Hand-over note after the visit to a specialist drone maker who sells through farm and forestry dealers.

They want a folding six-rotor electric drone that carries treatment balls and drops them one at a time. The same balls come filled with extinguishing powder for small fires or with a crop treatment. Crews of one or two drive a van to the field and fly several loads a day. Expected volume is 200 a year.

What it has to do:
- Carry 18 kg: 56 balls, each 84 mm across.
- Drop one ball for each command, at 25 a minute or more.
- Hover fully laden for 10 minutes, leaving a fifth of the charge.
- Use the dealers' battery packs: two of 12 cells, 44.4 V and 22 Ah each, 11 kg together. Each has separate plus and minus leads with 10 mm bullet contacts, male on plus and female on minus. No lead may fit the wrong pole.

Size and handling:
- At most 3.0 m across the turning propellers, for the field gateways they take off from.
- At most 1.2 m high.
- Folded, it stands on a 0.9 m square of van floor. One person folds it without tools.
- At most 30 kg without batteries and load, so that two people can lift it.
- Laden, it stands on a 20° bank without tipping.

Surroundings: dust, dew, a passing shower, 0 to 40 °C, landings on stubble and gravel. Crews are not gentle, and dealers do the repairs with ordinary hand tools.

Money: the maker needs parts and assembly at or below €6,500 without batteries, or the dealers' margin disappears. They have no money for large tools in the first year. Processes and suppliers are open.

---

**What 18 kg of balls asks of the rotors**

I assume 23 kg dry. With 11 kg of batteries and 18 kg of balls that is 52 kg at take-off, or 52 × 9.81 / 6 = 85 N a rotor. For control and gusts I size each arm for 170 N, twice that.

Hover time sets the propeller. At 820 mm, ideal power is 85^1.5 / √(2 × 1.2 × 0.53) = 0.70 kW. At 65% rotor and 90% drive efficiency, six rotors draw about 7.1 kW, or 160 A. Four fifths of 44 Ah then lasts 13 minutes. A 600 mm propeller needs 820/600 times the power and gives 9.6 minutes, too little. A 1,000 mm one, with the same 80 mm between neighbouring discs, makes the aircraft 3.16 m across, too wide. So the propellers are 820 mm, with the rotors 900 mm from the centre.

Each motor is a direct-drive outrunner of 100 rpm/V, rated 4 N·m with a 7.6 N·m peak. Hover asks 1.07 kW at about 2,850 rpm, or 3.6 N·m. Two 6001 bearings carry the shaft; 170 N of thrust is small against their static rating of about 2.4 kN.

**Getting 2.6 m onto a van floor**

Arms that fold sideways along the body put the motors about 520 mm from the centre, so the folded aircraft is at least 1.0 m wide. Arms that fold straight down hang beside the legs and need 0.82 m, with the foam blade holders on. They win.

The blades must fold too. A hanging motor's axis lies 140 mm above the ground, and a fixed propeller reaches 410 mm; turned level, it would cross its neighbours. Each blade therefore turns on its own pivot and lies back along the arm.

**A body that takes six bending moments**

Thrust puts 170 N × 0.6 m = 102 N·m about each fold pin. A single 4 mm aluminium plate, bent over a 100 mm width, would see 102,000 / 267 = 382 MPa and yield. Two 2 mm decks 60 mm apart carry the same moment as about 1.7 kN each, in their own planes. A milled bracket joins them at every arm, and box pillars join them over the legs.

Carbon laminate would save about 3 kg over the aircraft by estimate. The cost aim decides against it: 6061 is about as stiff and cheaper, and the higher mass estimate, 26.2 kg before the open changes, is still under 30. Decks, arm tubes and hopper roofs are 6061. Walls, hatch and the other hopper panels carry only themselves, the batteries or the balls, and are phenolic laminate.

The arm tube is 40 × 1.5. At the sleeve's mouth it bends with 170 N × 517 mm = 88 N·m, which gives 88,000 / 1,683 = 52 MPa.

**A hinge that thrust closes**

The fold pin lies at the bracket's lower edge, so thrust presses the sleeve's flange against the bracket with about 2 kN. The latch only has to hold the arm's weight, roughly 11 N·m at rest and three times that in a 3 g landing. A screwed collar could do that, but it can be left half tight unseen. A toggle is visibly open or shut.

A rigid toggle would lose its preload with the first tenth of wear. Mine bears on a stainless keeper backed by two stacks of disc springs. They give 490 N at 64 mm above the pin, or 31 N·m. A 3 g landing asks 33, so the keeper then moves slightly; a harder jolt moves it 0.4 mm, to a solid stop. They are pressed 0.6 mm, so 0.1 mm of wear costs about 80 N and nobody has to adjust anything.

**One ball at a time**

A deep bin lets balls wedge in every direction. A flat hopper 92 mm wide keeps 84 mm balls in one layer. One such hopper with a one-pocket wheel at 16 rpm drops 16 a minute, short of 25. Two hoppers on a common shaft, with the pockets half a turn apart, drop 32. They also leave a 52 mm gap between them for the gear motor.

Each hopper takes 28 balls, which cover 155,000 mm² of the 217,000 mm² between roof height and the knee of the floor. The floors slope 35°. The hoppers are filled at their ends, where they stand out beyond the deck.

Balls this large can arch over the wheel. A 4 mm acetal cam between the wheel's plates lifts their centres to 161 mm from the axis once a turn. If a whole hopper's 88 N lay on it, the lift would at worst ask 88 N × 31 mm = 2.7 N·m, and friction of 0.3 at 97 mm another 2.6. Together that is 5.3 N·m, above the worm gear motor's rated 5 but below its peak of 7, and the other wheel's drag comes on top. The worm holds the wheels when the motor stops. A Hall switch marks each half turn.

**Legs for stubble and banks**

The laden centre of mass is about 0.65 m up. A 714 mm track and 735 mm skids put the tipping angle near 29°.

Skids and brace are 25 × 1.2 tube. At 3 g on all four legs, each leg takes 383 N at 192 mm from its socket's mouth: 74 N·m, or 144 MPa in the same tube. On one skid alone that doubles to 289 MPa, above the 275 or so at which 6061 yields. The legs are therefore 25 × 2 tube: 147,000 / 770 = 191 MPa, for 0.4 kg more.

The skids' ends are too weak as drawn. At 3 g on one end of both skids, each takes 765 N at 184 mm from its tee: 141 N·m, or 277 MPa. The skids need the legs' 2 mm wall too, which brings that to 183 MPa for 0.2 kg more. The legs nearest that end still have to be worked out for this case.

**Making 200 a year with few large tools**

The decks and hopper roofs are laser-cut; the laminate panels are routed, and tabs and slots locate the walls and the hoppers' panels. Arm and landing tubes are sawn and jig-drilled. One skid fits both sides, and all six arms share their pieces except for the hand of the blades.

Brackets, sleeves and motor pods are milled from 6061. At 1,200 a year a casting die might pay later, but bores and seats would still need milling. The skids' tees are milled from glass-filled nylon bar, which saves a mould. Only the blades are injection moulded, in the same nylon: their twisted section would be slow to mill. That takes two moulds, one for each hand.

**Power and cables**

The plus sockets on the deck are female and the minus ones male, so no lead fits the wrong pole. Four heavy leads feed a distribution board sized for 6 × 80 = 480 A for a few seconds.

One 12 mm cable runs through each bracket, sleeve and tube, carrying power and CAN. It lies in a bow inside the body and pays out the 48 mm that folding draws. The speed controller sits in the pod on a finned cover. The satellite antenna, with its compass, stands on a mast 258 mm above the deck, away from the power cables and within the height limit.

**Assembly and repair**

Brackets, posts, pillars and boards go on the lower deck. Walls stand in their slots and the upper deck closes them. The leg sockets, the hoppers as a unit and the landing gear follow. Finished arms are then pinned on and plugged in through the hatch opening. Hatch and propellers come last.

For service, the hatch comes off with six screws and a pod cover with four. A hopper's outer side comes off with twelve screws and one in the axle.

**Check against the brief**

- 18 kg load: hover asks 3.6 N·m of 4 rated, or 3.8 at 55.2 kg. It reaches 4 at 4 × 52 / 3.6 = 57.8 kg, so the changes still open may add 2.6 kg at most. To be tested.
- 10 minutes: 13 estimated, 12 at 55.2 kg. To be tested.
- One ball for each command: missed. I expect about one turn in 25 to give none, and no sensor sees the ball. Rough balls may arch despite the cam. A light barrier under each wheel must keep the drive turning until a ball falls, but for one turn at most: a ball freed later could hit someone.
- 25 a minute: missed with full hoppers. It is 32 at rated speed, or about 31 after empty turns, but full hoppers load the motor beyond its rating and slow or even stall it. The gear motor must be rated for 5.3 N·m plus the other wheel's drag, with a bridge to match.
- 3.0 m across: met, 2.62 m.
- 1.2 m high: met, 1.08 m.
- 0.9 m square: met, 0.82 m.
- Folding by one person without tools: no tool is needed, but the latch force, estimated below 100 N, is to be tested. Arms must be lowered by hand, not dropped. As crews aren't gentle, each hinge needs a damper, still to be sized.
- 30 kg: 23.4 kg estimated, perhaps 26.2 with this much aluminium, plus what the changes still open add. To be weighed.
- 20° bank: about 29° by estimate. To be tested.
- Wrong pole: met.
- Dust, dew, showers and 0 to 40 °C: to be tested. The body is drained but not sealed, so its boards are varnished after soldering, with their contacts masked. The dispenser's motor bridge has little thermal margin.
- Rough landings: missed at 3 g on the skids' ends, until the skids are thicker and the legs worked out for it. Then to be tested; the weak cases are one skid first, or the skids' ends first.
- Repairs with hand tools: to be tested. Whole arms, blades and legs need only keys, spanners and a punch. To change a pod alone, the plug must come off its cable, as it is too wide for the arm tube's insert. Bonded pieces are replaced as units.
- €6,500: not costed, so not shown; parts and assembly must be priced before release. Aluminium instead of carbon, flat cut panels and repeated arms serve it. Bought carbon blades and six dampers work against it.
- No large tools in the first year: missed. Two moulds remain, for blades nearly 400 mm long. For the first year, carbon blades must be bought; the hub may have to change.

Other weak spots stay open. A dropped ball can glance off the cross brace, so the brace must move farther from the balls' path. A wheel run backward jams, so the drive may back off only 15° after a stall. The Hall switch can't measure that; it takes a finer angle sensor.

Two more concern strength and stiffness. Full hoppers sway sideways, at about 1.4 Hz by estimate, because phenolic sides are soft. That can upset the steering, so they need stays to the lower deck, sized by a sway test. The moulded blade's neck at full thrust also needs proving, first by a fatigue sum for damp nylon at 40 °C. No blade may fly before an overspeed test behind a guard.

**Open points**

Not yet in the model below, and holding up release: stays, dampers, blades, gear motor, its bridge and angle sensor, light barriers, thicker skids and the brace's new place.

design.py (build123d, millimetres) builds the pieces and their assembly, and ends with product, the parts list, where each made piece names the folder of its shop programs. Its other words: bodies: what moves as one, the first standing still; joins: how the copies of a body hold; joints: a tree, each at 0 in the pose drawn; stops: copies that meet at the end of a range; followers: pushed along until they touch; springs: their two ends; cables: drawn only; order: each copy with the way it comes from, and how far; show: about six seconds of the product at work; beside: lies by the product; carries: the load of its use; yearly: how many are made in a year; spec: the ratings, loads, sizes and flows of such a product; drives: what moves each axis; tools: tool points with their payload; balances: it walks, flies, swims or balances. Part 1 of 3:

FILE: design.py
"""Folding hexacopter with two ball hoppers. X runs along the skids toward the antenna; millimetres and degrees."""
import math
from functools import cache

from build123d import *


# ---------------------------------------------------------------- sizes
PITCH = {3: 0.5, 4: 0.7, 5: 0.8, 6: 1.0}  # ISO coarse threads
CLEAR = {3: 3.4, 4: 4.5, 5: 5.5}  # clearance holes
WASHER_T = 0.5  # ISO 7089 M3
LEAD_IN, PIN_LEAD_IN = 0.5, 0.3
EDGE_BREAK = 0.3  # on the cut edges of decks and skids that a hand meets
BOND = 0.03  # play of a seat that takes retaining compound
SPACER_THREAD, POST_THREAD, HANGER_THREAD = (3, 8), (4, 10), (5, 12)  # size and depth of the tapped ends
TOMMY_D, TOMMY_PAST = 2, 8  # a cross hole past one thread, by which a post is held while its screws are turned

# Body
ARM_ANGLES = [30 + 60 * k for k in range(6)]
WALL_ANGLES = [60 * k for k in range(6)]
FLOOR_Z, BODY_H, DECK_T = 732, 60, 2  # FLOOR_Z: the upper face of the lower deck
BELLY_Z, TOP_Z = FLOOR_Z - DECK_T, FLOOR_Z + BODY_H + DECK_T
DECK_FLAT, DECK_CORNER = 260, 293  # from the centre to a side, and to the end of a corner's tongue
WALL_R, WALL_L, WALL_T = 255, 234, 2
WALL_TABS, WALL_TAB_L = (-65, 65), 30
SLOT_PLAY, RELIEF_D, TAB_LEAD_IN = 0.2, 3, 0.8  # tab-and-slot joints
HATCH_D, HATCH_T, HATCH_GAP = 340, 3, 3.5
OPENING_D, OPENING_W, POST_R, POST_D = 286, 236, 158, 8  # service opening and posts under the hatch
GASKET_W, GASKET_T = 9, 5  # the hatch squeezes it by 30%
DRAIN_D, DRAIN_R = 3, 240
STRAP_X, STRAP_W, STRAP_T = 66, 50, 1.5
STRAP_SLOT_Y, STRAP_SLOT_L, STRAP_SLOT_W = 132, 55, 3  # in the hatch, outside the gasket
SOCKET_X, SOCKET_YS, SOCKET_D, SOCKET_L = -205, (-60, -27, 27, 60), 12, 18
GROMMET_D, GROMMET_BORE = 12, 8
WALL_GROMMET = (-70, 14)  # along the front wall, and above its lower edge
DECK_GROMMET_X, DECK_GROMMET_D, DECK_GROMMET_BORE = -150, 18, 14  # way to the dispenser

# Antenna
MAST_X, MAST_D, MAST_WALL, MAST_L, MAST_SEAT = 223, 7, 1, 218, 12
FOOT_R, FOOT_W, FOOT_T = 27, 11, 5
MAST_POST_D, MAST_POST_H, MAST_POST_BORE = 17, 48, 18
MAST_HEAD_D, MAST_HEAD_H = 44, 17
MAST_BORE, MAST_THREAD, MAST_SCREW_ROOM = MAST_D + 0.1, (5, 9), 12  # the glued seats and the post's screw
ANTENNA_D, ANTENNA_H = 100, 24

# Arm fold. Sizes are taken from the fold pin: x outward, z up.
PIN_R, PIN_UP = 300, 7
DIHEDRAL, FOLD = 1, 94
HINGE_W, FORK_W, FORK_TOP = 52, 34, 12
BRACKET_BACK, BRACKET_WEB, BRACKET_FOOT, BRACKET_R = -44, -22, 7, 6.5
BRACKET_TOP = BODY_H - PIN_UP
BRACKET_SCREWS, BRACKET_THREAD = [(x, y) for x in (-38, -14) for y in (-19, 19)], (4, 9)
WINDOW_W, WINDOW_H, WINDOW_Z, WINDOW_R, WINDOW_EASE = 30, 24, 27, 8, 2  # cable way with eased mouths; the arm's plug passes it
ARM_CABLE_D = 12
RECESS_X, RECESS_Z, RECESS_W, RECESS_H, RECESS_DEPTH = -6.5, 27, 13, 34, 3
PIN_D, PIN_PLAY, PIN_HEAD_D, PIN_HEAD_H, PIN_KEY, KEY_DEPTH, PIN_THREAD = 6, 0.04, 10, 3.5, 4, 2.2, 5
BUSH_D, BUSH_L, BUSH_FLANGE_D, BUSH_FLANGE, PRESS = 8, 8, 11, 1, 0.03
KNUCKLE_R, KNUCKLE_W = 6, FORK_W - 2 * BUSH_FLANGE - 0.2
KNUCKLE_HEEL, BUFFER_W, BUFFER_H, BUFFER_T = 6, 24, 10, 3  # the folded arm's rubber stop
FLANGE_X, FLANGE_END, FLANGE_LOW, FLANGE_R = 5, 18, 8, 4
AXIS_Z, SLEEVE_D, SLEEVE_END, SLEEVE_THROAT, THROAT_EASE = 29, 46, 83, 34, 1
EAR_XS, EAR_Z, EAR_R, EAR_W, EAR_SEAT_D, SLIT = (37, 73), 1, 4.5, 14, 8, 1.5
SAW_D, SLEEVE_SAW = 50, (43.5, -12)  # the slitting saw, and where its centre stops
CROSS_X, CROSS_SEAT, CROSS_HOLE = 47, 22.5, 5.1
TUBE_D, TUBE_WALL, TUBE_L, CLAMP_PLAY = 40, 1.5, 520, 0.1
INSERT_D, INSERT_BORE, INSERT_L = TUBE_D - 2 * TUBE_WALL - 0.3, 25, 14  # takes the cross screws' threads
BLEND_R = 8.5

# Toggle latch
LATCH_UP, LINK_L, LINK_W, LINK_RISE, EYE_R = 62, 30, 12, 3, 6.5
LEVER_W, LEVER_SLOT, LEVER_SLOT_END = 25, LINK_W + 0.4, 14
NOSE_L, NOSE_R, PAST_CENTRE = 12, 3, 1.6
HOOK_W, HOOK_BACK, HOOK_TOP = 25, 8, 70
KEEPER_T, KEEPER_H, KEEPER_LEDGE, KEEPER_LIP, GROOVE_R = 2.5, 10, 3.5, 2, NOSE_R + 0.1  # the steel seat of the lever's nose
KEEPER_IN, KEEPER_OUT = 0.4, 0.6  # its travel from the shut place; passing centre takes 0.2 inward
GUIDE_D, GUIDE_L, GUIDE_HEAD_D, GUIDE_THREAD = 4, 4, 6, (3, 4)  # its shoulder screw
STACK_D, STACK_BORE, STACK_L, STACK_YS = 8, 3.2, 3.6, (-7, 7)  # its disc springs as fitted
STACK_PIN_D, STACK_PIN_L, STACK_POCKET_D = 3, 5, 8.6  # its two pins, which carry the discs and run on into the hook
LATCH_X, LATCH_Z = LATCH_UP * math.sin(math.radians(DIHEDRAL)), LATCH_UP * math.cos(math.radians(DIHEDRAL))  # the link's pin, seen from the arm

# Motor pod. Sizes are taken from the crossing of tube axis and motor axis.
ARM_L = 600
POD_D, POD_WALL, POD_TOP, POD_LOW, POD_ROOF = 100, 2.5, 18, -16, 4
COLLAR_X, COLLAR_D, NECK_X, NECK_END, NECK_W, NECK_LOW, NECK_R = -127, 45, -92, -53, 54, -24, 14.5
SEAT_X, PORT_D = FLANGE_END + TUBE_L - ARM_L, 25  # the tube's stop and the cable port
PINCH_XS, PINCH_Y, PINCH_SEAT, PINCH_EAR, PINCH_NOTCH = (-117, -103), 24, 6, 7.5, 6.5
POD_SAW = (-106, 41)
RIB_GAP, RIB_PITCH = 3, 6
NECK_RIBS = [NECK_X + 4.5 + RIB_PITCH * k for k in range(6)]
RIB_Y, RIB_FLOOR = 23.5, 9
NOSE_X, NOSE_W, NOSE_BROW, NOSE_ROOM, NOSE_WALL, NOSE_CORNER = 64, 54, 12, 4, 4, 6
LENS_W, LENS_H, LENS_T, LENS_Z, LENS_R, LENS_LEDGE = 38, 16, 2, -6, 4.5, 1.5
COVER_T, FIN_H, FIN_END, COVER_SCREW_R, COVER_SEAT_D, COVER_THREAD = 2.5, 4.5, 49.5, 45, 8, (3, 7)
COVER_SCREWS = [(x * COVER_SCREW_R * math.cos(math.radians(60)), y * COVER_SCREW_R * math.sin(math.radians(60))) for x in (-1, 1) for y in (-1, 1)]
FIN_GAPS = [-45 + RIB_PITCH * k for k in range(16)]
ESC_L, ESC_W, ESC_H = 72, 50, 14
PHASE_X, PHASE_SEAT_D = -37, 17  # the phase leads' grommet
PHASE_PLUG, PHASE_PLUG_AT = (18, 20, 8), (25, 0)  # on the speed controller
CLOCK_X, CLOCK_HOLE = -72, 4.1  # a screw each side sets the motor upright on the tube
SEAL_D, SEAL_T, SEAL_GRIP = 48, 2.5, 1.2
SEAM_ZS, SEAM_W, SEAM_DEPTH, SEAM_ARC, SEAM_SAW_D = (7, -1), 1, 0.5, (46, 132), 40
BROW_X, BROW_W, BROW_FLOOR, BROW_R = 53, 44, 8, 4.5  # the recess between the nose's cheeks
EAR_GAP_X, EAR_GAP_Y = sum(PINCH_XS) / 2, 24.5  # parts the two pinch bosses
BREATHER_X, BREATHER_D, BREATHER_H = -42, 7, 8

# Motor, in the pod's heights
BEARING = (12, 28, 8)  # 6001
BEARING_SEAT, SHAFT_D, SHAFT_SHORT = BEARING[1] + BOND, BEARING[0] - 0.02, 0.3  # the shaft ends short of the lower ring, so that its cap clamps
PRELOAD_L = 1.5  # the wave spring under the upper bearing, as fitted
BASE_D, BASE_T, BASE_PCD, SPIGOT_D, SPIGOT_H = 57, 6, 48, 34, 2
BASE_LOW, BASE_TOP, BASE_WAIST = POD_TOP - SPIGOT_H, 47, 25
STATOR_D, STATOR_BORE, STATOR_Z, STATOR_H, SLOTS, POLES = 92, 35, 27, 18, 36, 42
CAN_D, CAN_WALL, CAN_LOW, CAN_TOP = 102, 1.5, 19.5, 49
BELL_TOP, BELL_RIM, BELL_FLAT, BELL_ROOF, BELL_SKIRT, BELL_BORE = 58, 55.5, 30, 53.5, 46, 95
BELL_BOSS_D, BELL_BOSS_Z, BELL_NOSE_D, NUT_ROOM_D = 45, 50, 16.5, 11
VENTS, VENT_Z, VENT_H, VENT_SAW_D, VENT_R, VENT_ARC = 6, 50.5, 2.5, 40, 65, 24
SHAFT_HEAD_D, SHAFT_HEAD_H, SHAFT_THREAD, THRUST_D, THRUST_T = 16, 2.5, (5, 11), 16, 3

# Propeller
PIVOT_X, HUB_W, HUB_T, HUB_DISC_D, HUB_DISC_T, HUB_PCD, HUB_TOP_T = 38, 28, 7, 46, 3, 36, 4
ROOT_W, ROOT_T, ROOT_END = 24, 13, 14
EYE_BUSH_D, BLADE_WASHER, WAVE_GAP = 14, 1, 0.7
HUB_GAP, HUB_SPACER_D = ROOT_T + 2 * BLADE_WASHER + WAVE_GAP, 7
BLADE_ROWS = [  # span; leading and trailing edge across; their heights; thickness
    (12, 11, -11, 0, 0, 9.2), (20, 12, -13, 0.5, -0.5, 9), (35, 17, -26, 3.5, -4, 6.8), (55, 21, -40, 7, -10, 4.9),
    (80, 23, -45, 9, -14.5, 4.7), (120, 23, -44, 9, -12.5, 4.5), (200, 20, -37, 8, -6.5, 4), (280, 17, -27, 7.5, -1.5, 3.2),
    (340, 14, -19, 7.5, 2, 2.5), (362, 11.5, -16.5, 7.5, 3.5, 2), (372, 3, -11, 6.7, 4.6, 1.6)]
CAMBER, TRAILING_T = 0.035, 0.9
SPINE_ROWS = [(13, 0, 3, 13, 6.4), (35, 1, 3, 11, 6), (55, 1, 3.6, 7, 4.4), (85, 1, 3.6, 2, 1.2)]  # the rib on the neck: span, middle across and up, width, height
NECK_CORE_W = 3
NECK_CORES = [((12, 6.6, 2.6), (46, 10, 2.4)), ((12.5, 0, 3.2), (66, 1, 3)), ((12, -6.6, 2.6), (46, -7.5, -1.2))]  # ends of their floors
ROOT_CORES = [(7.6, side * 8.6, 3.5) for side in (-1, 1)]  # core pins in the root's corners
BLADE_BACK, BLADE_FORWARD = 128.5, 129  # swing from straight until the neck meets the hub, or the root its spacer
ROTOR_POSE = [(129, 3, -3), (125, 0, 0), (144, -13, 14), (48, 0, 0), (168, -4, 5), (99, 11, -11)]

# Landing gear
GEAR_D, GEAR_WALL, LEG_WALL = 25, 1.2, 2  # the legs are thicker, for a landing on one skid
SKID_L, TRACK, LEG_X, SPLAY, BRACE_X = 735, 714, 165, 16, 122
TEE_D, TEE_L, TEE_BRANCH_D, TEE_H, TEE_SEAT, TEE_THROAT = 31, 36, 30, 50, 15, 22.5
TEE_EAR_X, TEE_EAR_Z, TEE_EAR_R, TEE_EAR_T = 20, 43, 5.5, 4
TEE_PIN_D, TEE_PIN_L, TEE_PIN_Z = 4, 30, 26  # spring pins through skid and branch
LIMITER_D, LIMITER_L = 5, 2 * TEE_EAR_T + SLIT - 0.3  # sleeves on which the ears' bolts are tightened
SKID_Z = TEE_D / 2
LEG_REACH = (BELLY_Z - SKID_Z) / math.cos(math.radians(SPLAY))
LEG_Y = TRACK / 2 - LEG_REACH * math.sin(math.radians(SPLAY))
SHOE_L, SHOE_W, SHOE_T, SHOE_D, SHOE_H, SHOE_SEAT, SHOE_BOLT, SHOE_FLAT, SHOE_FLAT_H = 48, 38, 10, 31, 46, 8, 32, 15, 10
SHOE_SCREWS = [(x, y) for x in (-18.5, 18.5) for y in (-13.5, 13.5)]
SHOE_THREAD = (4, 9)  # through the foot's thin side, blind in its thick one
PILLAR_L, PILLAR_W, PILLAR_WALL = 45, 35, 1.5  # box tube between the decks, over each leg
LEG_L, BRACE_L = LEG_REACH - TEE_SEAT - SHOE_SEAT, TRACK - 2 * TEE_SEAT

# Hoppers. Sizes in a side are taken from the wheels' axis.
WHEEL_Z, HOPPER_GAP, HOPPER_W, SIDE_T, STRIP_T = 170, 52, 92, 1.5, 2
INNER_Y, OUTER_Y = HOPPER_GAP / 2, HOPPER_GAP / 2 + SIDE_T + HOPPER_W
HOPPER_Y = INNER_Y + SIDE_T + HOPPER_W / 2
HOPPER_X, HOPPER_TOP, HOPPER_KNEE, SLOPE, CHIN_R = 402.5, 520, 227, 35, 88
HOLE_D, HOLE_PITCH, HOLE_LOW, HOLES_IN_ROW = 45, 80, 50, (3, 5, 7, 9, 9, 9)
INNER_HOLE_Z = 97
SPACER_D, SPACER_EDGE, STRIP_IN, TAB_L = 6, 4.5, 9, 40  # STRIP_IN: from the side's edge to the middle of a strip
END_LOW, END_HIGH, END_MID, END_TAB_PITCH = 232, 516, 374, 110
FLOOR_START, FLOOR_NOTCH, FLOOR_END, FLOOR_TONGUE = 8, 350, 366, 64  # down the slope from the knee
FLOOR_MID, FLOOR_TABS, FLOOR_SPACERS = 165, (47, 165, 325), (2.4, 165, 343)
ROOF_Z, ROOF_T, ROOF_L, ROOF_TAB_X, ROOF_TAB_L = 504, 3, 260, 95, 46
HANGER_X, HANGER_D = 112, 12
HANGER_L = BELLY_Z - WHEEL_Z - ROOF_Z - ROOF_T
GAP_SPACERS = [(-300, 513), (0, 513), (300, 513), (-360, 300), (360, 300)]

# Pocket wheels and their drive
WHEEL_R, WHEEL_T, WHEEL_Y, ROD_L, ROD_R = 72, 2, 38, 69, 62
ROD_ANGLES, POINT_RODS = [-33 + 36 * k for k in range(7)], [(-56, -20), (-72, -35)]  # they leave room for one 84 mm ball
POCKET = [(-90, 12), (-90, -54), (-32, -19), (41, -19), (52, -50)]  # heel and tip of the long point, the floor, the short point
STIR_R, STIR_INNER, STIR_T, STIR_RODS = 119.5, 54, 4, ROD_ANGLES[3:]  # the cam between the wheel's plates
STIR_RISE, STIR_END = [(ROD_R, 50), (87, 115), (STIR_R, 180)], 192  # radius and angle along its flank; where its foot ends
STIR_SLOT_W, STIR_SLOT_END, STIR_SPACER_D = STIR_T + 5, 341, 8  # its way through the floors' tongues
STIR_SPACER_L = (ROD_L - STIR_T) / 2
WHEEL_BEARING = (8, 16, 5)  # F688
AXLE_D, AXLE_FLANGE_D, AXLE_FLANGE_T, AXLE_PCD, AXLE_BOSS_D, AXLE_BOSS_END = 14, 34, 5, 27, 22, 56
AXLE_START, AXLE_SHOULDER_D, SET_SCREW_Y, DRIVE_END, DRIVE_FLAT = 33, 10.4, 50.5, 55, 3
DRIVE_SCREW, AXLE_THREAD = (6, 8), (5, 12)  # the set screw on the shaft's flat, and the screw at the outer bearing
MAGNET_R, MAGNET_D, SENSOR_HOLE = 42, 6, (42, 0)  # index marks
GEARBOX_L, GEARBOX_W, GEARBOX_LOW, GEARBOX_TOP, GEAR_CAN_D, GEAR_CAN_TOP, GEAR_CAN_AT = 58, 40, -30, 45, 37, 130, (8, -3)
GEARBOX_SPACER = INNER_Y - GEARBOX_W / 2
GEARBOX_SCREWS = [(x, z) for x in (-14, 14) for z in (-14, 26)]

# Electronics
PDB_D, PDB_T, BOARD_POST_H, TRAY_POST_H = 150, 3.2, 10, 16
PDB_POSTS = [(x * 31, y * 54) for x in (-1, 1) for y in (-1, 1)]
INLET_END, INLET_W, INLET_POSTS = -134, 116, [(-128, -19), (-128, 36)]  # the board's tongue for the batteries' leads
PLUG_R, PLUG_PIN_R, PLUG_L, PLUG_W, PLUG_H, PLUG_PITCH, PLUG_PIN_D = 52, 58, 37, 26, 13, 14, 6  # AS150U
TERMINALS, TERMINAL_W, TERMINAL_H, TERMINAL_PIN_D = [(-116, -42), (-90, -21), (-116, 4), (-90, 21)], 13, 12, 7  # minus and plus in turn, as on the deck
LUG_W, LUG_T, LUG_L, LUG_D = 13, 3, 26, 10
FLIGHT_PLUG = (52, 0)
AUX_PLUGS, AUX_PITCH = [(63, -10), (63, 10)], 5  # XT30
TRAY_L, TRAY_W, TRAY_T, PAD_T = 90, 122, 2, 3
FC_L, FC_W, FC_H = 74, 50, 22
DRIVER_L, DRIVER_W, DRIVER_T, DRIVER_AT = 64, 48, 1.6, (-80, -150)
DRIVER_POSTS = [(x * (DRIVER_L / 2 - 4), y * (DRIVER_W / 2 - 4)) for x in (-1, 1) for y in (-1, 1)]
DRIVER_PLUGS = {"supply": (26, 0), "motor": (-26, 0), "command": (9, 18), "index": (-9, 18)}
RECEIVER, RECEIVER_AT = (46, 30, 14), (150, 10)
REGULATOR_5, REGULATOR_5_AT = (50, 32, 16), (85, 150)
REGULATOR_24, REGULATOR_24_AT = (64, 48, 22), (85, -150)

# Blade holders, pushed on the folded arms. Sizes are taken from the tube's axis.
HOLDER_W, HOLDER_LOW, HOLDER_TOP, HOLDER_T, HOLDER_GRIP, HOLDER_MOUTH = 100, -25, 92, 20, 1, 30
HOLDER_JAW_W, HOLDER_SHOULDER = 48, 20  # it narrows toward its jaws, which pass between the hanging arm and a hopper
HOLDER_SLOT_L, HOLDER_SLOT_W, HOLDER_SLOT_UP, HOLDER_SLOT_XS = 36, 6, 76, (-23, 23)
HOLDERS_Y = 560  # for flight they stand in a pack beside the aircraft

ON, UNDER = (Align.CENTER, Align.CENTER, Align.MIN), (Align.CENTER, Align.CENTER, Align.MAX)
CUT = Mode.SUBTRACT
UP, DOWN, OUT, IN, LEFT, RIGHT = (0, 0, 1), (0, 0, -1), (1, 0, 0), (-1, 0, 0), (0, 1, 0), (0, -1, 0)


# ---------------------------------------------------------------- features
def polar(radius, angle):
    return radius * math.cos(math.radians(angle)), radius * math.sin(math.radians(angle))


def level(points, z):
    return [(x, y, z) for x, y in points]


def facing(point, way):
    """A place at the point, with its z along the way."""
    return Location(Plane(origin=point, z_dir=way))


def bore(diameter, depth):
    Cylinder(diameter / 2, depth, align=UNDER, mode=CUT)


def lead_in(diameter, size=LEAD_IN):
    Cone(diameter / 2, diameter / 2 + size, size, align=UNDER, mode=CUT)


def pin_mouths(diameter, width, points):
    """Lead-ins at both ends of holes that run along y through the points (x, z)."""
    with Locations(*[facing((x, side * width / 2, z), (0, side, 0)) for x, z in points for side in (-1, 1)]):
        lead_in(diameter, PIN_LEAD_IN)


def tapped(size, depth):
    """A blind thread, drilled three pitches deeper."""
    bore(size, depth)
    bore(size - PITCH[size], depth + 3 * PITCH[size])


def half_section(points):
    """The outline of a turned piece, as (radius, z)."""
    with BuildSketch(Plane.XZ) as section:
        Polygon(*points, align=None)
    return section.sketch


def corners_at(sketch, *points):
    return [min(sketch.vertices(), key=lambda v: math.hypot(v.X - x, v.Y - y)) for x, y in points]


def tab_slot(length, thickness, rotation=0):
    SlotOverall(length + thickness + 2 * SLOT_PLAY, thickness + SLOT_PLAY, rotation=rotation, mode=CUT)


def tab_reliefs(width, tabs, tab_length):
    """Centres of the drilled reliefs at the roots of a strip's tabs."""
    return [(x + end * (tab_length + RELIEF_D) / 2, side * width / 2) for x in tabs for end in (-1, 1) for side in (-1, 1)]


def add_tabs(width, tabs, tab_length, reach):
    with BuildSketch(mode=Mode.PRIVATE) as tab:
        Rectangle(tab_length, width + 2 * reach)
        chamfer(tab.vertices(), TAB_LEAD_IN)
    with Locations(*[(x, 0) for x in tabs]):
        add(tab.sketch)
    with Locations(*tab_reliefs(width, tabs, tab_length)):
        Circle(RELIEF_D / 2, mode=CUT)


def holes(diameter, points):
    with Locations(*points):
        Circle(diameter / 2, mode=CUT)


def tapped_post(diameter, length, thread, depth):
    with BuildPart() as post:
        Cylinder(diameter / 2, length, align=ON)
        with Locations(facing((0, 0, length), UP), facing((0, 0, 0), DOWN)):
            tapped(thread, depth)
        with Locations(facing((0, diameter / 2, depth + TOMMY_PAST), LEFT)):
            bore(TOMMY_D, diameter)
    return post.part


def ring(outside, inside, length):
    with BuildPart() as body:
        Cylinder(outside / 2, length, align=ON)
        Cylinder(inside / 2, length, align=ON, mode=CUT)
    return body.part


# ---------------------------------------------------------------- body
def deck_outline():
    """What both decks share: the hexagon with its corner tongues, the walls' slots, the holes of brackets, posts and legs."""
    with BuildSketch() as deck:
        RegularPolygon(DECK_FLAT, 6, major_radius=False, rotation=ARM_ANGLES[0])
        with PolarLocations(DECK_CORNER, 6, ARM_ANGLES[0]):
            Rectangle(40, HINGE_W, align=(Align.MAX, Align.CENTER))
            Rectangle(40, HINGE_W, align=(Align.MIN, Align.CENTER), mode=CUT)
        fillet(deck.vertices(), 3.5)
        with PolarLocations(WALL_R + WALL_T / 2, 6), Locations(*[(0, y) for y in WALL_TABS]):
            tab_slot(WALL_TAB_L, WALL_T, 90)
        with PolarLocations(PIN_R, 6, ARM_ANGLES[0]):
            holes(CLEAR[4], BRACKET_SCREWS)
        holes(CLEAR[4], POST_HOLES + SHOE_HOLES)
    return deck.sketch


def opening(margin=0):
    """The service opening, cut flat where the straps go through the hatch."""
    with BuildSketch() as plan:
        Circle(OPENING_D / 2 + margin)
        Rectangle(HATCH_D, OPENING_W + 2 * margin, mode=Mode.INTERSECT)
        fillet([v for v in plan.vertices() if abs(v.Y) > 1], 30 + margin)
    return plan.sketch


POST_HOLES = [polar(POST_R, a) for a in ARM_ANGLES]
LEG_HEADS = [(sx * LEG_X, sy * LEG_Y) for sx in (-1, 1) for sy in (-1, 1)]
SHOE_HOLES = [(x0 + x, y0 + y) for x0, y0 in LEG_HEADS for x, y in SHOE_SCREWS]
HANGER_HOLES = [(sx * HANGER_X, sy * HOPPER_Y) for sy in (-1, 1) for sx in (-1, 1)]
DRIVER_HOLES = [(DRIVER_AT[0] + x, DRIVER_AT[1] + y) for x, y in DRIVER_POSTS]
FOOT_HOLES = [polar(FOOT_R, 90 * k) for k in range(4)]


def long_edges(deck):
    """Both edges of a deck's rim and of its service opening."""
    return [edge for face in deck.faces().filter_by(Plane.XY) for wire in face.wires() if wire.length > OPENING_W for edge in wire.edges()]


def make_lower_deck():
    with BuildPart() as deck:
        with BuildSketch():
            add(deck_outline())
            holes(DRAIN_D, [polar(DRAIN_R, a) for a in WALL_ANGLES])
            holes(CLEAR[5], HANGER_HOLES)
            holes(CLEAR[3], PDB_POSTS + INLET_POSTS + DRIVER_HOLES)
            holes(DECK_GROMMET_D, [(DECK_GROMMET_X, 0)])
        extrude(amount=DECK_T)
        chamfer(long_edges(deck), EDGE_BREAK)
    return deck.part


def make_upper_deck():
    with BuildPart() as deck:
        with BuildSketch():
            add(deck_outline())
            add(opening(), mode=CUT)
            holes(SOCKET_D + 0.3, [(SOCKET_X, y) for y in SOCKET_YS])
            holes(CLEAR[3], [(MAST_X + x, y) for x, y in FOOT_HOLES])
            holes(MAST_SCREW_ROOM, [(MAST_X, 0)])
        extrude(amount=DECK_T)
        chamfer(long_edges(deck), EDGE_BREAK)
    return deck.part


def make_side_wall(grommet=False):
    with BuildPart() as wall:
        with BuildSketch():
            Rectangle(WALL_L, BODY_H)
            add_tabs(BODY_H, WALL_TABS, WALL_TAB_L, DECK_T)
            if grommet:
                holes(GROMMET_D, [(WALL_GROMMET[0], WALL_GROMMET[1] - BODY_H / 2)])
        extrude(amount=WALL_T)
    return wall.part


def make_front_wall():
    return make_side_wall(grommet=True)


def make_hatch():
    with BuildPart() as hatch:
        with BuildSketch():
            Circle(HATCH_D / 2)
            holes(CLEAR[4], POST_HOLES)
            with GridLocations(2 * STRAP_X, 2 * STRAP_SLOT_Y, 2, 2):
                SlotOverall(STRAP_SLOT_L, STRAP_SLOT_W, mode=CUT)
        extrude(amount=HATCH_T)
    return hatch.part


def make_hatch_gasket():
    with BuildPart() as gasket:
        with BuildSketch():
            add(opening(GASKET_W))
            add(opening(), mode=CUT)
        extrude(amount=GASKET_T)
    return gasket.part


def make_leg_pillar():
    """The leg's four bolts draw it between the decks, which then take the leg's moment in their own planes."""
    with BuildPart() as pillar:
        with BuildSketch():
            Rectangle(PILLAR_L, PILLAR_W)
            offset(amount=-PILLAR_WALL, kind=Kind.INTERSECTION, mode=CUT)
        extrude(amount=BODY_H)
    return pillar.part


def make_deck_post():
    return tapped_post(POST_D, BODY_H, *POST_THREAD)


def make_hatch_spacer():
    return ring(POST_D, CLEAR[4], HATCH_GAP)


def make_tray():
    with BuildPart() as tray:
        with BuildSketch():
            RectangleRounded(TRAY_L, TRAY_W, 10)
            holes(CLEAR[3], PDB_POSTS)
        extrude(amount=TRAY_T)
    return tray.part


def make_damping_pad():
    with BuildPart() as pad:
        with BuildSketch():
            RectangleRounded(FC_L - 4, FC_W - 4, 4)
        extrude(amount=PAD_T)
    return pad.part


def make_power_board():
    with BuildPart() as board:
        with BuildSketch():
            Circle(PDB_D / 2)
            Rectangle(-INLET_END, INLET_W, align=(Align.MAX, Align.CENTER))
            holes(3.2, PDB_POSTS + INLET_POSTS)
            holes(TERMINAL_PIN_D, TERMINALS)
            with PolarLocations(PLUG_PIN_R, 6, ARM_ANGLES[0]):
                holes(PLUG_PIN_D, [(0, -PLUG_PITCH / 2), (0, PLUG_PITCH / 2)])
            with Locations(*AUX_PLUGS):
                holes(2.7, [(-AUX_PITCH / 2, 0), (AUX_PITCH / 2, 0)])
        extrude(amount=PDB_T)
    return board.part


def make_dispenser_board():
    with BuildPart() as board:
        with BuildSketch():
            Rectangle(DRIVER_L, DRIVER_W)
            holes(3.2, DRIVER_POSTS)
        extrude(amount=DRIVER_T)
    return board.part


# ---------------------------------------------------------------- antenna mast
def make_mast_foot():
    with BuildPart() as foot:
        with BuildSketch() as cross:
            for angle in (0, 90):
                SlotCenterToCenter(2 * FOOT_R, FOOT_W, rotation=angle)
            fillet(cross.vertices().sort_by_distance((0, 0, 0))[:4], 12)
            holes(CLEAR[3], FOOT_HOLES)
            holes(CLEAR[5], [(0, 0)])
        extrude(amount=FOOT_T)
    return foot.part


MAST_POST_PROFILE = [(MAST_POST_D / 2, 0), (MAST_POST_D / 2, 24), (7, 26), (7, 42), (5, MAST_POST_H)]
MAST_HEAD_PROFILE = [(4.5, 0), (9, 12), (9, 15), (MAST_HEAD_D / 2, 15), (MAST_HEAD_D / 2, MAST_HEAD_H)]


def make_mast_post():
    with BuildPart() as post:
        revolve(half_section([(0, 0), *MAST_POST_PROFILE, (0, MAST_POST_H)]), Axis.Z)
        with Locations(facing((0, 0, 0), DOWN)):
            tapped(*MAST_THREAD)
        with Locations((0, 0, MAST_POST_H)):
            bore(MAST_BORE, MAST_POST_BORE)
            lead_in(MAST_BORE, PIN_LEAD_IN)
    return post.part


def make_mast():
    return ring(MAST_D, MAST_D - 2 * MAST_WALL, MAST_L)


def make_mast_head():
    with BuildPart() as head:
        revolve(half_section([(0, 0), *MAST_HEAD_PROFILE, (0, MAST_HEAD_H)]), Axis.Z)
        with Locations(facing((0, 0, 0), DOWN)):
            bore(MAST_BORE, MAST_SEAT)
            lead_in(MAST_BORE, PIN_LEAD_IN)
    return head.part


# ---------------------------------------------------------------- arm fold and latch
def stop_face(z):
    """Where the bracket's face lies at a height: the sleeve's flange bears on it in flight."""
    return FLANGE_X / math.cos(math.radians(DIHEDRAL)) - z * math.tan(math.radians(DIHEDRAL))


HANG = math.radians(FOLD - DIHEDRAL)
FORK_BACK = KNUCKLE_HEEL * math.cos(HANG) - KNUCKLE_R * math.sin(HANG) - BUFFER_T  # the wall behind the buffer


WINDOW_MOUTHS = [(round(stop_face(WINDOW_Z), 1), 1), (BRACKET_WEB, -1)]  # x, and the way that each faces


def make_root_bracket():
    low, top = -PIN_UP, BRACKET_TOP
    with BuildPart() as bracket:
        with BuildSketch(Plane.XZ) as side:
            with BuildLine():
                web = [(BRACKET_WEB, top - BRACKET_FOOT), (BRACKET_WEB, low + BRACKET_FOOT)]
                throat = (stop_face(top + 2), top + 2)
                Polyline((-EYE_R, LATCH_UP), (-EYE_R, top), (BRACKET_BACK, top), (BRACKET_BACK, web[0][1]), *web,
                         (BRACKET_BACK, web[1][1]), (BRACKET_BACK, low), (0, low), (stop_face(0), 0), throat, (EYE_R, LATCH_UP - 2), (EYE_R, LATCH_UP))
                RadiusArc((EYE_R, LATCH_UP), (-EYE_R, LATCH_UP), -EYE_R)
            make_face()
            Circle(PIN_UP)  # the eye round the fold pin
            fillet(corners_at(side, *web, throat, (FLANGE_X, FLANGE_X)), BRACKET_R)
            fillet(corners_at(side, (EYE_R, LATCH_UP - 2)), 3)
            holes(PIN_D, [(0, 0), (0, LATCH_UP)])
        extrude(amount=HINGE_W / 2, both=True)
        pin_mouths(PIN_D, HINGE_W, [(0, 0), (0, LATCH_UP)])
        with Locations((0, 0, top)):
            Box(4 * EYE_R, LEVER_SLOT, 4 * EYE_R, align=ON, mode=CUT)
        with BuildSketch(Plane.YZ.offset(FORK_BACK)), Locations((0, FORK_TOP)):
            RectangleRounded(FORK_W, 30, 4.5, align=(Align.CENTER, Align.MAX))
        extrude(amount=PIN_UP - FORK_BACK, mode=CUT)
        with BuildSketch(Plane.YZ.offset(BRACKET_BACK)), Locations((0, WINDOW_Z)):
            RectangleRounded(WINDOW_W, WINDOW_H, WINDOW_R)
        extrude(amount=60, mode=CUT)
        for x, way in WINDOW_MOUTHS:
            with BuildSketch(Plane.YZ.offset(x - way * WINDOW_EASE)), Locations((0, WINDOW_Z)):
                RectangleRounded(WINDOW_W, WINDOW_H, WINDOW_R)
            extrude(amount=WINDOW_EASE + 0.5, dir=(way, 0, 0), taper=-45, mode=CUT)
        for side_y in (-1, 1):
            with BuildSketch(Plane.XZ.offset(side_y * HINGE_W / 2)), Locations((RECESS_X, RECESS_Z)):
                RectangleRounded(RECESS_W, RECESS_H, 4.5)
            extrude(amount=-side_y * RECESS_DEPTH, mode=CUT)
        with Locations(*[facing((x, y, z), way) for x, y in BRACKET_SCREWS for z, way in ((top, UP), (low, DOWN))]):
            tapped(*BRACKET_THREAD)
    return bracket.part


def make_fold_buffer():
    """The hanging arm rests on it; under a push it gives way until the arm leans on a hopper, so the pin is not prised."""
    with BuildPart() as buffer:
        with BuildSketch():
            RectangleRounded(BUFFER_W, BUFFER_H, 1)
        extrude(amount=BUFFER_T)
    return buffer.part


NOSE_AT = (LATCH_X + LINK_L - NOSE_L, LATCH_Z + PAST_CENTRE)  # the middle of the shut lever's nose
HOOK_FACE, HOOK_STEP = NOSE_AT[0] - NOSE_R - KEEPER_T - KEEPER_IN, NOSE_AT[1] - KEEPER_H / 2
STACK_FLOOR = HOOK_FACE + KEEPER_IN - STACK_L
GUIDE_SEAT = GUIDE_L - KEEPER_IN - KEEPER_OUT - KEEPER_T - NOSE_R  # where the screw's head stops the keeper, from the nose's middle


def make_arm_sleeve():
    belly = AXIS_Z - SLEEVE_D / 2
    with BuildPart() as sleeve:
        with BuildSketch(Plane.YZ.offset(FLANGE_END)) as barrel:  # the barrel, with a keel for the ears
            with Locations((0, AXIS_Z)):
                Circle(SLEEVE_D / 2)
                Rectangle(EAR_W, AXIS_Z - EAR_Z + EAR_R, align=(Align.CENTER, Align.MAX))
            fillet(corners_at(barrel, (-EAR_W / 2, belly + 1), (EAR_W / 2, belly + 1)), BLEND_R)
        extrude(amount=SLEEVE_END - FLANGE_END)
        with BuildSketch(Plane.XZ) as waste:  # all of the keel but the ears
            with Locations((FLANGE_END, belly)):
                Rectangle(SLEEVE_END, 20, align=(Align.MIN, Align.MAX))
            with Locations(*[(x, EAR_Z) for x in EAR_XS]):
                Circle(EAR_R, mode=CUT)
                Rectangle(2 * EAR_R, belly - EAR_Z, align=(Align.CENTER, Align.MIN), mode=CUT)
            fillet(corners_at(waste, (FLANGE_END, belly), *[(x + side * EAR_R, belly) for x in EAR_XS for side in (-1, 1)]), 3.2)
        extrude(amount=SLEEVE_D / 2, both=True, mode=CUT)
        with BuildSketch(Plane.YZ.offset(FLANGE_X)), Locations((0, FLANGE_LOW)):
            RectangleRounded(HINGE_W, BRACKET_TOP - FLANGE_LOW, FLANGE_R, align=(Align.CENTER, Align.MIN))
        extrude(amount=FLANGE_END - FLANGE_X)
        with BuildSketch(Plane.XZ) as knuckle:
            Polygon((-KNUCKLE_R, -KNUCKLE_R), (KNUCKLE_HEEL, -KNUCKLE_R), (FLANGE_END, 2), (FLANGE_END, FLANGE_LOW), (-KNUCKLE_R, FLANGE_LOW), align=None)
            fillet(knuckle.vertices().group_by(Axis.X)[0], KNUCKLE_R)
        extrude(amount=KNUCKLE_W / 2, both=True)
        with BuildSketch(Plane.XZ) as hook:  # the keeper slides on its step
            Polygon((HOOK_BACK, BRACKET_TOP), (FLANGE_END, BRACKET_TOP), (FLANGE_END, HOOK_STEP), (HOOK_FACE, HOOK_STEP), (HOOK_FACE, HOOK_TOP), (HOOK_BACK, HOOK_TOP), align=None)
            fillet(corners_at(hook, (HOOK_BACK, HOOK_TOP)), 4.5)
        extrude(amount=HOOK_W / 2, both=True)
        with Locations(*[facing((HOOK_FACE, y, NOSE_AT[1]), OUT) for y in STACK_YS]):
            bore(STACK_POCKET_D, HOOK_FACE - STACK_FLOOR)
            bore(CLEAR[STACK_PIN_D], HOOK_FACE - HOOK_BACK)
        with Locations(facing((HOOK_FACE, 0, NOSE_AT[1]), OUT)):
            bore(GUIDE_THREAD[0], HOOK_FACE - HOOK_BACK)
        with Locations(facing((SLEEVE_END, 0, AXIS_Z), OUT)):
            bore(TUBE_D + CLAMP_PLAY, SLEEVE_END - FLANGE_END)
            bore(SLEEVE_THROAT, SLEEVE_END)
            lead_in(TUBE_D + CLAMP_PLAY)
        with Locations(facing((FLANGE_X, 0, AXIS_Z), IN)):
            lead_in(SLEEVE_THROAT, THROAT_EASE)
        with BuildSketch(Plane.XZ), Locations(SLEEVE_SAW):
            SlotCenterPoint((SLEEVE_END / 2, 0), (0, 0), SAW_D)
        extrude(amount=SLIT / 2, both=True, mode=CUT)
        with Locations(facing((0, KNUCKLE_W / 2, 0), LEFT)):
            bore(BUSH_D, KNUCKLE_W)
        pin_mouths(BUSH_D, KNUCKLE_W, [(0, 0)])
        with Locations(*[facing((x, EAR_W / 2, EAR_Z), LEFT) for x in EAR_XS]):
            Cylinder(EAR_SEAT_D / 2, 2, align=ON, mode=CUT)
            bore(CLEAR[4], EAR_W / 2)
            bore(4, EAR_W)
        with Locations(*[facing((CROSS_X, side * SLEEVE_D / 2, AXIS_Z), (0, side, 0)) for side in (-1, 1)]):
            bore(PIN_HEAD_D, SLEEVE_D / 2 - CROSS_SEAT)
            bore(CLEAR[5], 5)
    return sleeve.part


def make_latch_keeper():
    """The lever's nose lands on the ledge and turns in the groove, under the lip; the origin is the nose's middle."""
    back, half, middle = -NOSE_R - KEEPER_T, KEEPER_H / 2, GROOVE_R - NOSE_R
    with BuildPart() as keeper:
        with BuildSketch(Plane.XZ) as side:
            Polygon((back, -half), (KEEPER_LEDGE, -half), (KEEPER_LEDGE, -GROOVE_R), (middle, -GROOVE_R), (-KEEPER_LIP, 0), (-KEEPER_LIP, half), (back, half), align=None)
            chamfer(corners_at(side, (KEEPER_LEDGE, -GROOVE_R), (-KEEPER_LIP, half)), 1.2)
            holes(2 * GROOVE_R, [(middle, 0)])
        extrude(amount=HOOK_W / 2, both=True)
        with BuildSketch(Plane.YZ.offset(back)), Locations(*[(y, 0) for y in STACK_YS]):  # the discs stay on them when the latch is open
            Circle(STACK_PIN_D / 2)
        extrude(amount=-STACK_PIN_L)
        chamfer(keeper.edges().group_by(Axis.X)[0], LEAD_IN)
        with Locations(facing((KEEPER_LEDGE, 0, 0), OUT)):
            bore(GUIDE_HEAD_D + 1, KEEPER_LEDGE - GUIDE_SEAT)
            bore(GUIDE_D + 0.2, KEEPER_LEDGE - back)
    return keeper.part


BUSH_PROFILE = [((BUSH_D + PRESS) / 2 - 0.2, -BUSH_L), ((BUSH_D + PRESS) / 2, -BUSH_L + 0.6), ((BUSH_D + PRESS) / 2, 0), (BUSH_FLANGE_D / 2, 0), (BUSH_FLANGE_D / 2, BUSH_FLANGE)]


def make_fold_bush():
    with BuildPart() as bush:
        revolve(half_section([(PIN_D / 2, -BUSH_L), *BUSH_PROFILE, (PIN_D / 2, BUSH_FLANGE)]), Axis.Z)
    return bush.part


SHANK_R = (PIN_D - PIN_PLAY) / 2
PIN_HEAD = [(SHANK_R, 0), (PIN_HEAD_D / 2, 0), (PIN_HEAD_D / 2, PIN_HEAD_H - 1), (PIN_HEAD_D / 2 - 1, PIN_HEAD_H)]


def pin_profile(shank, thread):
    """A shoulder pin from its threaded tip to the top of its head; z = 0 is under the head."""
    t, tip = PIN_THREAD / 2, -shank - thread
    return [(t - 0.6, tip), (t, tip + 0.6), (t, -shank - 1.5), (t - 0.6, -shank - 1.5), (t - 0.6, -shank), (SHANK_R - 0.3, -shank), (SHANK_R, -shank + 0.3), *PIN_HEAD]


def socket_pin(profile):
    with BuildPart() as pin:
        revolve(half_section([(0, profile[0][1]), *profile, (0, PIN_HEAD_H)]), Axis.Z)
        with BuildSketch(Plane.XY.offset(PIN_HEAD_H)):
            RegularPolygon(PIN_KEY / 2, 6, major_radius=False)
        extrude(amount=-KEY_DEPTH, mode=CUT)
    return pin.part


FOLD_PIN, LEVER_PIN, BLADE_PIVOT = [(grip - 1.5, 9) for grip in (HINGE_W, LEVER_W, HUB_TOP_T + HUB_GAP + HUB_T)]  # shank and thread


def make_fold_pin():
    return socket_pin(pin_profile(*FOLD_PIN))


def make_lever_pin():
    return socket_pin(pin_profile(*LEVER_PIN))


def make_blade_pivot():
    """Its plain shank lies in both hub plates, and its lock nut is drawn up hard on the eye's bush."""
    return socket_pin(pin_profile(*BLADE_PIVOT))


def make_latch_link():
    """The arch reaches over the hook."""
    outer, inner = LINK_L / 2 + EYE_R, LINK_L / 2 - EYE_R
    with BuildPart() as link:
        with BuildSketch(Plane.XZ):
            with Locations((LINK_L / 2, LINK_RISE)):
                Circle(outer)
                Circle(inner, mode=CUT)
                Rectangle(2 * outer, outer, align=(Align.CENTER, Align.MAX), mode=CUT)
            with Locations((0, 0), (LINK_L, 0)):
                Rectangle(2 * EYE_R, LINK_RISE, align=(Align.CENTER, Align.MIN))
                Circle(EYE_R)
                Circle(PIN_D / 2, mode=CUT)
        extrude(amount=LINK_W / 2, both=True)
        pin_mouths(PIN_D, LINK_W, [(0, 0), (LINK_L, 0)])
    return link.part


def make_latch_lever():
    heel = AXIS_Z + SLEEVE_D / 2 - LATCH_Z  # it lies on the sleeve once the nose is past centre
    with BuildPart() as lever:
        with BuildSketch(Plane.XZ) as side:
            top, chin = polar(NOSE_R, 100), PAST_CENTRE - NOSE_R
            throat = (-math.sqrt(EYE_R ** 2 - chin ** 2), chin)  # the flat under the nose clears the keeper's ledge
            with BuildLine():
                nose = ThreePointArc((top[0] - NOSE_L, top[1] + PAST_CENTRE), (-NOSE_L - NOSE_R, PAST_CENTRE), (-NOSE_L, chin))
                Line(nose @ 1, throat)
                eye = RadiusArc(throat, polar(EYE_R, 256), -EYE_R)
                Polyline(eye @ 1, (14, heel), (23, heel), (35, 4), (55, 16), (54, 18.5), (34, 10), (24, EYE_R), (0, EYE_R), nose @ 0)
            make_face()
            fillet(corners_at(side, throat), 3.2)
            fillet(corners_at(side, (35, 4), (34, 10), (24, EYE_R), (0, EYE_R)), 15)
            fillet(corners_at(side, (23, heel)), 3)
            fillet(corners_at(side, (55, 16), (54, 18.5)), 1)
            Circle(PIN_D / 2, mode=CUT)
        extrude(amount=LEVER_W / 2, both=True)
        pin_mouths(PIN_D, LEVER_W, [(0, 0)])
        with BuildSketch(), Locations((LEVER_SLOT_END, 0)):
            RectangleRounded(50, LEVER_SLOT, 3.5, align=(Align.MAX, Align.CENTER))
        extrude(amount=15, both=True, mode=CUT)
    return lever.part


def make_arm_tube():
    with BuildPart() as tube:
        with BuildSketch(Plane.YZ):
            Circle(TUBE_D / 2)
            Circle(TUBE_D / 2 - TUBE_WALL, mode=CUT)
        extrude(amount=TUBE_L)
        with Locations(facing((CROSS_X - FLANGE_END, TUBE_D / 2, 0), LEFT)):
            bore(CROSS_HOLE, TUBE_D)
        with Locations(facing((ARM_L + CLOCK_X - FLANGE_END, TUBE_D / 2, 0), LEFT)):
            bore(CLOCK_HOLE, TUBE_D)
    return tube.part


INSERT_PROFILE = [(INSERT_D / 2 - LEAD_IN, INSERT_L / 2), (INSERT_D / 2, INSERT_L / 2 - LEAD_IN), (INSERT_D / 2, -INSERT_L / 2)]


def make_tube_insert():
    with BuildPart() as insert:
        revolve(half_section([(INSERT_BORE / 2, INSERT_L / 2), *INSERT_PROFILE, (INSERT_BORE / 2, -INSERT_L / 2)]), Axis.Z)
        with Locations(facing((0, INSERT_D / 2, 0), LEFT)):
            bore(5, INSERT_D)
    return insert.part


# ---------------------------------------------------------------- motor pod
def pod_plan(back):
    """The pod seen from above, from x = back to the lamp."""
    with BuildSketch() as plan:
        Circle(POD_D / 2)
        Rectangle(-back, NECK_W, align=(Align.MAX, Align.CENTER))
        Rectangle(NOSE_X, NOSE_W, align=(Align.MIN, Align.CENTER))
        fillet(corners_at(plan, (-41, NECK_W / 2), (-41, -NECK_W / 2)), 20)
        fillet(corners_at(plan, (42, NOSE_W / 2), (42, -NOSE_W / 2)), BLEND_R)
        fillet(plan.vertices().group_by(Axis.X)[-1], NOSE_CORNER)
    return plan.sketch


BASE_HOLES = [polar(BASE_PCD / 2, 45 + 90 * k) for k in range(4)]
PINCH_HOLES = [(x, side * PINCH_Y) for x in PINCH_XS for side in (-1, 1)]
SEAM_PATH_R, SEAM_RUNS = (POD_D + SEAM_SAW_D) / 2 - SEAM_DEPTH, [SEAM_ARC, (360 - SEAM_ARC[1], 360 - SEAM_ARC[0])]

def make_motor_pod():
    crown = COLLAR_D / 2
    with BuildPart() as pod:
        extrude(Plane.XY.offset(POD_LOW) * pod_plan(NECK_END), POD_TOP - POD_LOW)
        with BuildSketch(Plane.XZ):  # the brow over the lamp
            Polygon((NOSE_X - NOSE_BROW - 1, POD_TOP + 1), (NOSE_X + 1, POD_TOP - NOSE_BROW - 1), (NOSE_X + 1, POD_TOP + 1), align=None)
        extrude(amount=POD_D / 2, both=True, mode=CUT)
        with BuildSketch(Plane.YZ.offset(NECK_X)), Locations((0, crown)):
            RectangleRounded(NECK_W, crown - NECK_LOW, NECK_R, align=(Align.CENTER, Align.MAX))
        extrude(amount=NECK_END - NECK_X)
        with BuildSketch(Plane.YZ.offset(COLLAR_X)) as collar:
            Circle(crown)
            Rectangle(NECK_W, 2 * PINCH_EAR)
            fillet(corners_at(collar, *[(y * crown, z * PINCH_EAR) for y in (-1, 1) for z in (-1, 1)]), BLEND_R)
        extrude(amount=NECK_X - COLLAR_X)
        with BuildSketch(Plane.XY.offset(POD_LOW)) as room:  # room for the speed controller
            Circle(POD_D / 2 - POD_WALL)
            holes(10, COVER_SCREWS)
            fillet([v for v in room.vertices() if abs(v.Y) > 1], 6.5)
        extrude(amount=POD_TOP - POD_ROOF - POD_LOW, mode=CUT)
        with BuildSketch(Plane.XY.offset(POD_LOW)), Locations((NOSE_X - NOSE_WALL, 0)):
            RectangleRounded(40, NOSE_W - 2 * NOSE_WALL, 6.5, align=(Align.MAX, Align.CENTER))
        extrude(amount=NOSE_ROOM - POD_LOW, mode=CUT)
        for ledge, depth in ((0, LENS_T), (LENS_LEDGE, 3 * LENS_T)):
            with BuildSketch(Plane.YZ.offset(NOSE_X)), Locations((0, LENS_Z)):
                RectangleRounded(LENS_W - 2 * ledge, LENS_H - 2 * ledge, LENS_R)
            extrude(amount=-depth, mode=CUT)
        with Locations(facing((COLLAR_X, 0, 0), IN)):
            bore(TUBE_D + CLAMP_PLAY, SEAT_X - COLLAR_X)
            bore(PORT_D, -COLLAR_X - POD_D / 4)
            lead_in(TUBE_D + CLAMP_PLAY)
        with BuildSketch(), Locations(*[(POD_SAW[0], side * POD_SAW[1]) for side in (-1, 1)]):
            SlotCenterPoint((-SAW_D / 2, 0), (0, 0), SAW_D)
        extrude(amount=SLIT / 2, both=True, mode=CUT)
        with BuildSketch(Plane.XY.offset(PINCH_SEAT)), Locations(*[(x, y + math.copysign(5, y)) for x, y in PINCH_HOLES]):
            SlotCenterToCenter(10, PINCH_NOTCH, rotation=90)
        extrude(amount=crown, mode=CUT)
        with Locations(*[(x, y, PINCH_SEAT) for x, y in PINCH_HOLES]):
            bore(CLEAR[3], PINCH_SEAT)
            bore(3, crown)
        with BuildSketch(Plane.XY.offset(RIB_FLOOR)), Locations(*[(x, side * (RIB_Y + 5)) for x in NECK_RIBS for side in (-1, 1)]):
            SlotCenterToCenter(10, RIB_GAP, rotation=90)
        extrude(amount=crown, mode=CUT)
        with Locations(*[(x, 0, -crown) for x in NECK_RIBS]):
            Box(RIB_GAP, NECK_W, 5, align=UNDER, mode=CUT)
        with BuildSketch(Plane.XY.offset(-crown)), Locations(*[(EAR_GAP_X, side * (EAR_GAP_Y + 5)) for side in (-1, 1)]):
            SlotCenterToCenter(10, RIB_GAP, rotation=90)
        extrude(amount=COLLAR_D, mode=CUT)
        with BuildSketch(*[Plane.XY.offset(z) for z in SEAM_ZS]):
            for start, end in SEAM_RUNS:
                SlotArc(Edge.make_circle(SEAM_PATH_R, Plane.XY, start, end), SEAM_SAW_D)
        extrude(amount=SEAM_W / 2, both=True, mode=CUT)
        with BuildSketch(Plane.XY.offset(BROW_FLOOR)), Locations((BROW_X, 0)):
            RectangleRounded(2 * NOSE_BROW, BROW_W, BROW_R, align=(Align.MIN, Align.CENTER))
        extrude(amount=POD_TOP, mode=CUT)
        with Locations(facing((CLOCK_X, NECK_W / 2, 0), LEFT)):
            bore(4, NECK_W)
        with BuildSketch(Plane.XY.offset(POD_TOP)):  # the motor's seat
            Circle(SPIGOT_D / 2)
            with Locations(*BASE_HOLES):
                Circle(CLEAR[4] / 2)
            with Locations((PHASE_X, 0)):
                Circle(GROMMET_D / 2)
        extrude(amount=-POD_ROOF, mode=CUT)
        with Locations((0, 0, POD_TOP)):
            lead_in(SPIGOT_D)
        with Locations((PHASE_X, 0, POD_TOP)):
            bore(PHASE_SEAT_D, POD_ROOF - WALL_T)
        with Locations(*[facing((x, y, POD_LOW), DOWN) for x, y in COVER_SCREWS]):
            tapped(*COVER_THREAD)
    return pod.part


def make_pod_cover():
    """The speed controller's heat sink; z = 0 is its face on the pod."""
    with BuildPart() as cover:
        extrude(pod_plan(NECK_END + 0.3), COVER_T + FIN_H, dir=DOWN)
        with Locations(*[(x, 0, -COVER_T) for x in FIN_GAPS]):
            Box(RIB_GAP, POD_D + 2, FIN_H, align=UNDER, mode=CUT)
        with Locations((FIN_END, 0, -COVER_T)):
            Box(NOSE_X, POD_D, FIN_H, align=(Align.MIN, Align.CENTER, Align.MAX), mode=CUT)
        with Locations(*level([*COVER_SCREWS, (BREATHER_X, 0)], -COVER_T)):
            bore(COVER_SEAT_D, FIN_H)
        with Locations((BREATHER_X, 0)):
            bore(4, COVER_T)
        with Locations(*COVER_SCREWS):
            bore(CLEAR[3], COVER_T)
    return cover.part


def make_collar_seal():
    return ring(SEAL_D, TUBE_D - SEAL_GRIP, SEAL_T)


def make_lamp_window():
    with BuildPart() as window:
        with BuildSketch():
            RectangleRounded(LENS_W - 0.3, LENS_H - 0.3, LENS_R)
        extrude(amount=LENS_T)
    return window.part


# ---------------------------------------------------------------- motor
BASE_PROFILE = [((SPIGOT_D - 0.05) / 2 - LEAD_IN, BASE_LOW), ((SPIGOT_D - 0.05) / 2, BASE_LOW + LEAD_IN), ((SPIGOT_D - 0.05) / 2, POD_TOP), (BASE_D / 2, POD_TOP),
                (BASE_D / 2, POD_TOP + BASE_T), (STATOR_BORE / 2 + 2, POD_TOP + BASE_T), (STATOR_BORE / 2 + 2, STATOR_Z), ((STATOR_BORE - BOND) / 2, STATOR_Z),
                ((STATOR_BORE - BOND) / 2, BASE_TOP - 1), (STATOR_BORE / 2 - LEAD_IN, BASE_TOP)]


def make_motor_base():
    with BuildPart() as base:
        revolve(half_section([(BASE_WAIST / 2, BASE_LOW), *BASE_PROFILE, (BASE_WAIST / 2, BASE_TOP)]), Axis.Z)
        for z, way, depth in ((BASE_LOW, DOWN, BEARING[2]), (BASE_TOP, UP, BEARING[2] + PRELOAD_L)):  # the lower bearing locates, the upper floats
            with Locations(facing((0, 0, z), way)):
                bore(BEARING_SEAT, depth)
                lead_in(BEARING_SEAT)
        with Locations(*[(x, y, POD_TOP + BASE_T) for x, y in BASE_HOLES]):
            bore(4, BASE_T)
    return base.part


SHAFT_LOW, RING_GAP = BASE_LOW + SHAFT_SHORT, BASE_TOP - BASE_LOW - 2 * BEARING[2]
SHAFT_PROFILE = [(SHAFT_D / 2 - LEAD_IN, SHAFT_LOW), (SHAFT_D / 2, SHAFT_LOW + LEAD_IN), (SHAFT_D / 2, BELL_TOP), ((SHAFT_HEAD_D - 0.04) / 2, BELL_TOP),
                 ((SHAFT_HEAD_D - 0.04) / 2, BELL_TOP + SHAFT_HEAD_H - LEAD_IN), (SHAFT_HEAD_D / 2 - LEAD_IN, BELL_TOP + SHAFT_HEAD_H)]


def make_motor_shaft():
    """Bell, inner rings and their spacer are clamped between its head and the thrust cap; the head centres the propeller's hub."""
    with BuildPart() as shaft:
        revolve(half_section([(0, SHAFT_LOW), *SHAFT_PROFILE, (0, BELL_TOP + SHAFT_HEAD_H)]), Axis.Z)
        with Locations(facing((0, 0, SHAFT_LOW), DOWN)):
            tapped(*SHAFT_THREAD)
    return shaft.part


def make_bearing_spacer():
    return ring(THRUST_D, BEARING[0] + 0.1, RING_GAP)


def make_thrust_cap():
    return ring(THRUST_D, CLEAR[5], THRUST_T)


HUB_HOLES = [polar(HUB_PCD / 2, 90 * k) for k in range(4)]
PIVOTS = [(PIVOT_X, 0), (-PIVOT_X, 0)]
BELL_SPIGOT_D = CAN_D - 2 * CAN_WALL - 0.05
BELL_OUTSIDE = [(BELL_SPIGOT_D / 2 - LEAD_IN, BELL_SKIRT), (BELL_SPIGOT_D / 2, BELL_SKIRT + LEAD_IN), (BELL_SPIGOT_D / 2, CAN_TOP), (CAN_D / 2, CAN_TOP),
                (CAN_D / 2, BELL_RIM - 1), (CAN_D / 2 - 1, BELL_RIM), (BELL_FLAT, BELL_TOP)]
BELL_INSIDE = [(BELL_NOSE_D / 2, BASE_TOP), (BELL_NOSE_D / 2, BELL_BOSS_Z), (BELL_BOSS_D / 2, BELL_BOSS_Z), (BELL_BOSS_D / 2, BELL_ROOF), (BELL_BORE / 2, BELL_ROOF), (BELL_BORE / 2, BELL_SKIRT)]


def make_motor_bell():
    with BuildPart() as bell:
        revolve(half_section([*BELL_OUTSIDE, (BEARING[0] / 2, BELL_TOP), (BEARING[0] / 2, BASE_TOP), *BELL_INSIDE]), Axis.Z)
        with Locations((0, 0, BELL_TOP)):
            lead_in(BEARING[0])
        with Locations(*[(x, y, BELL_TOP) for x, y in HUB_HOLES]):
            bore(4, BELL_TOP - BELL_BOSS_Z)
        with Locations(*level(PIVOTS, BELL_TOP)):  # room for the blade pivots' nuts
            bore(NUT_ROOM_D, BELL_TOP - BELL_ROOF)
        with BuildSketch(Plane.XY.offset(VENT_Z)):  # the rim's vents make the bell a fan
            for k in range(VENTS):
                SlotArc(Edge.make_circle(VENT_R, Plane.XY, k * 360 / VENTS, k * 360 / VENTS + VENT_ARC), VENT_SAW_D)
        extrude(amount=VENT_H, mode=CUT)
    return bell.part
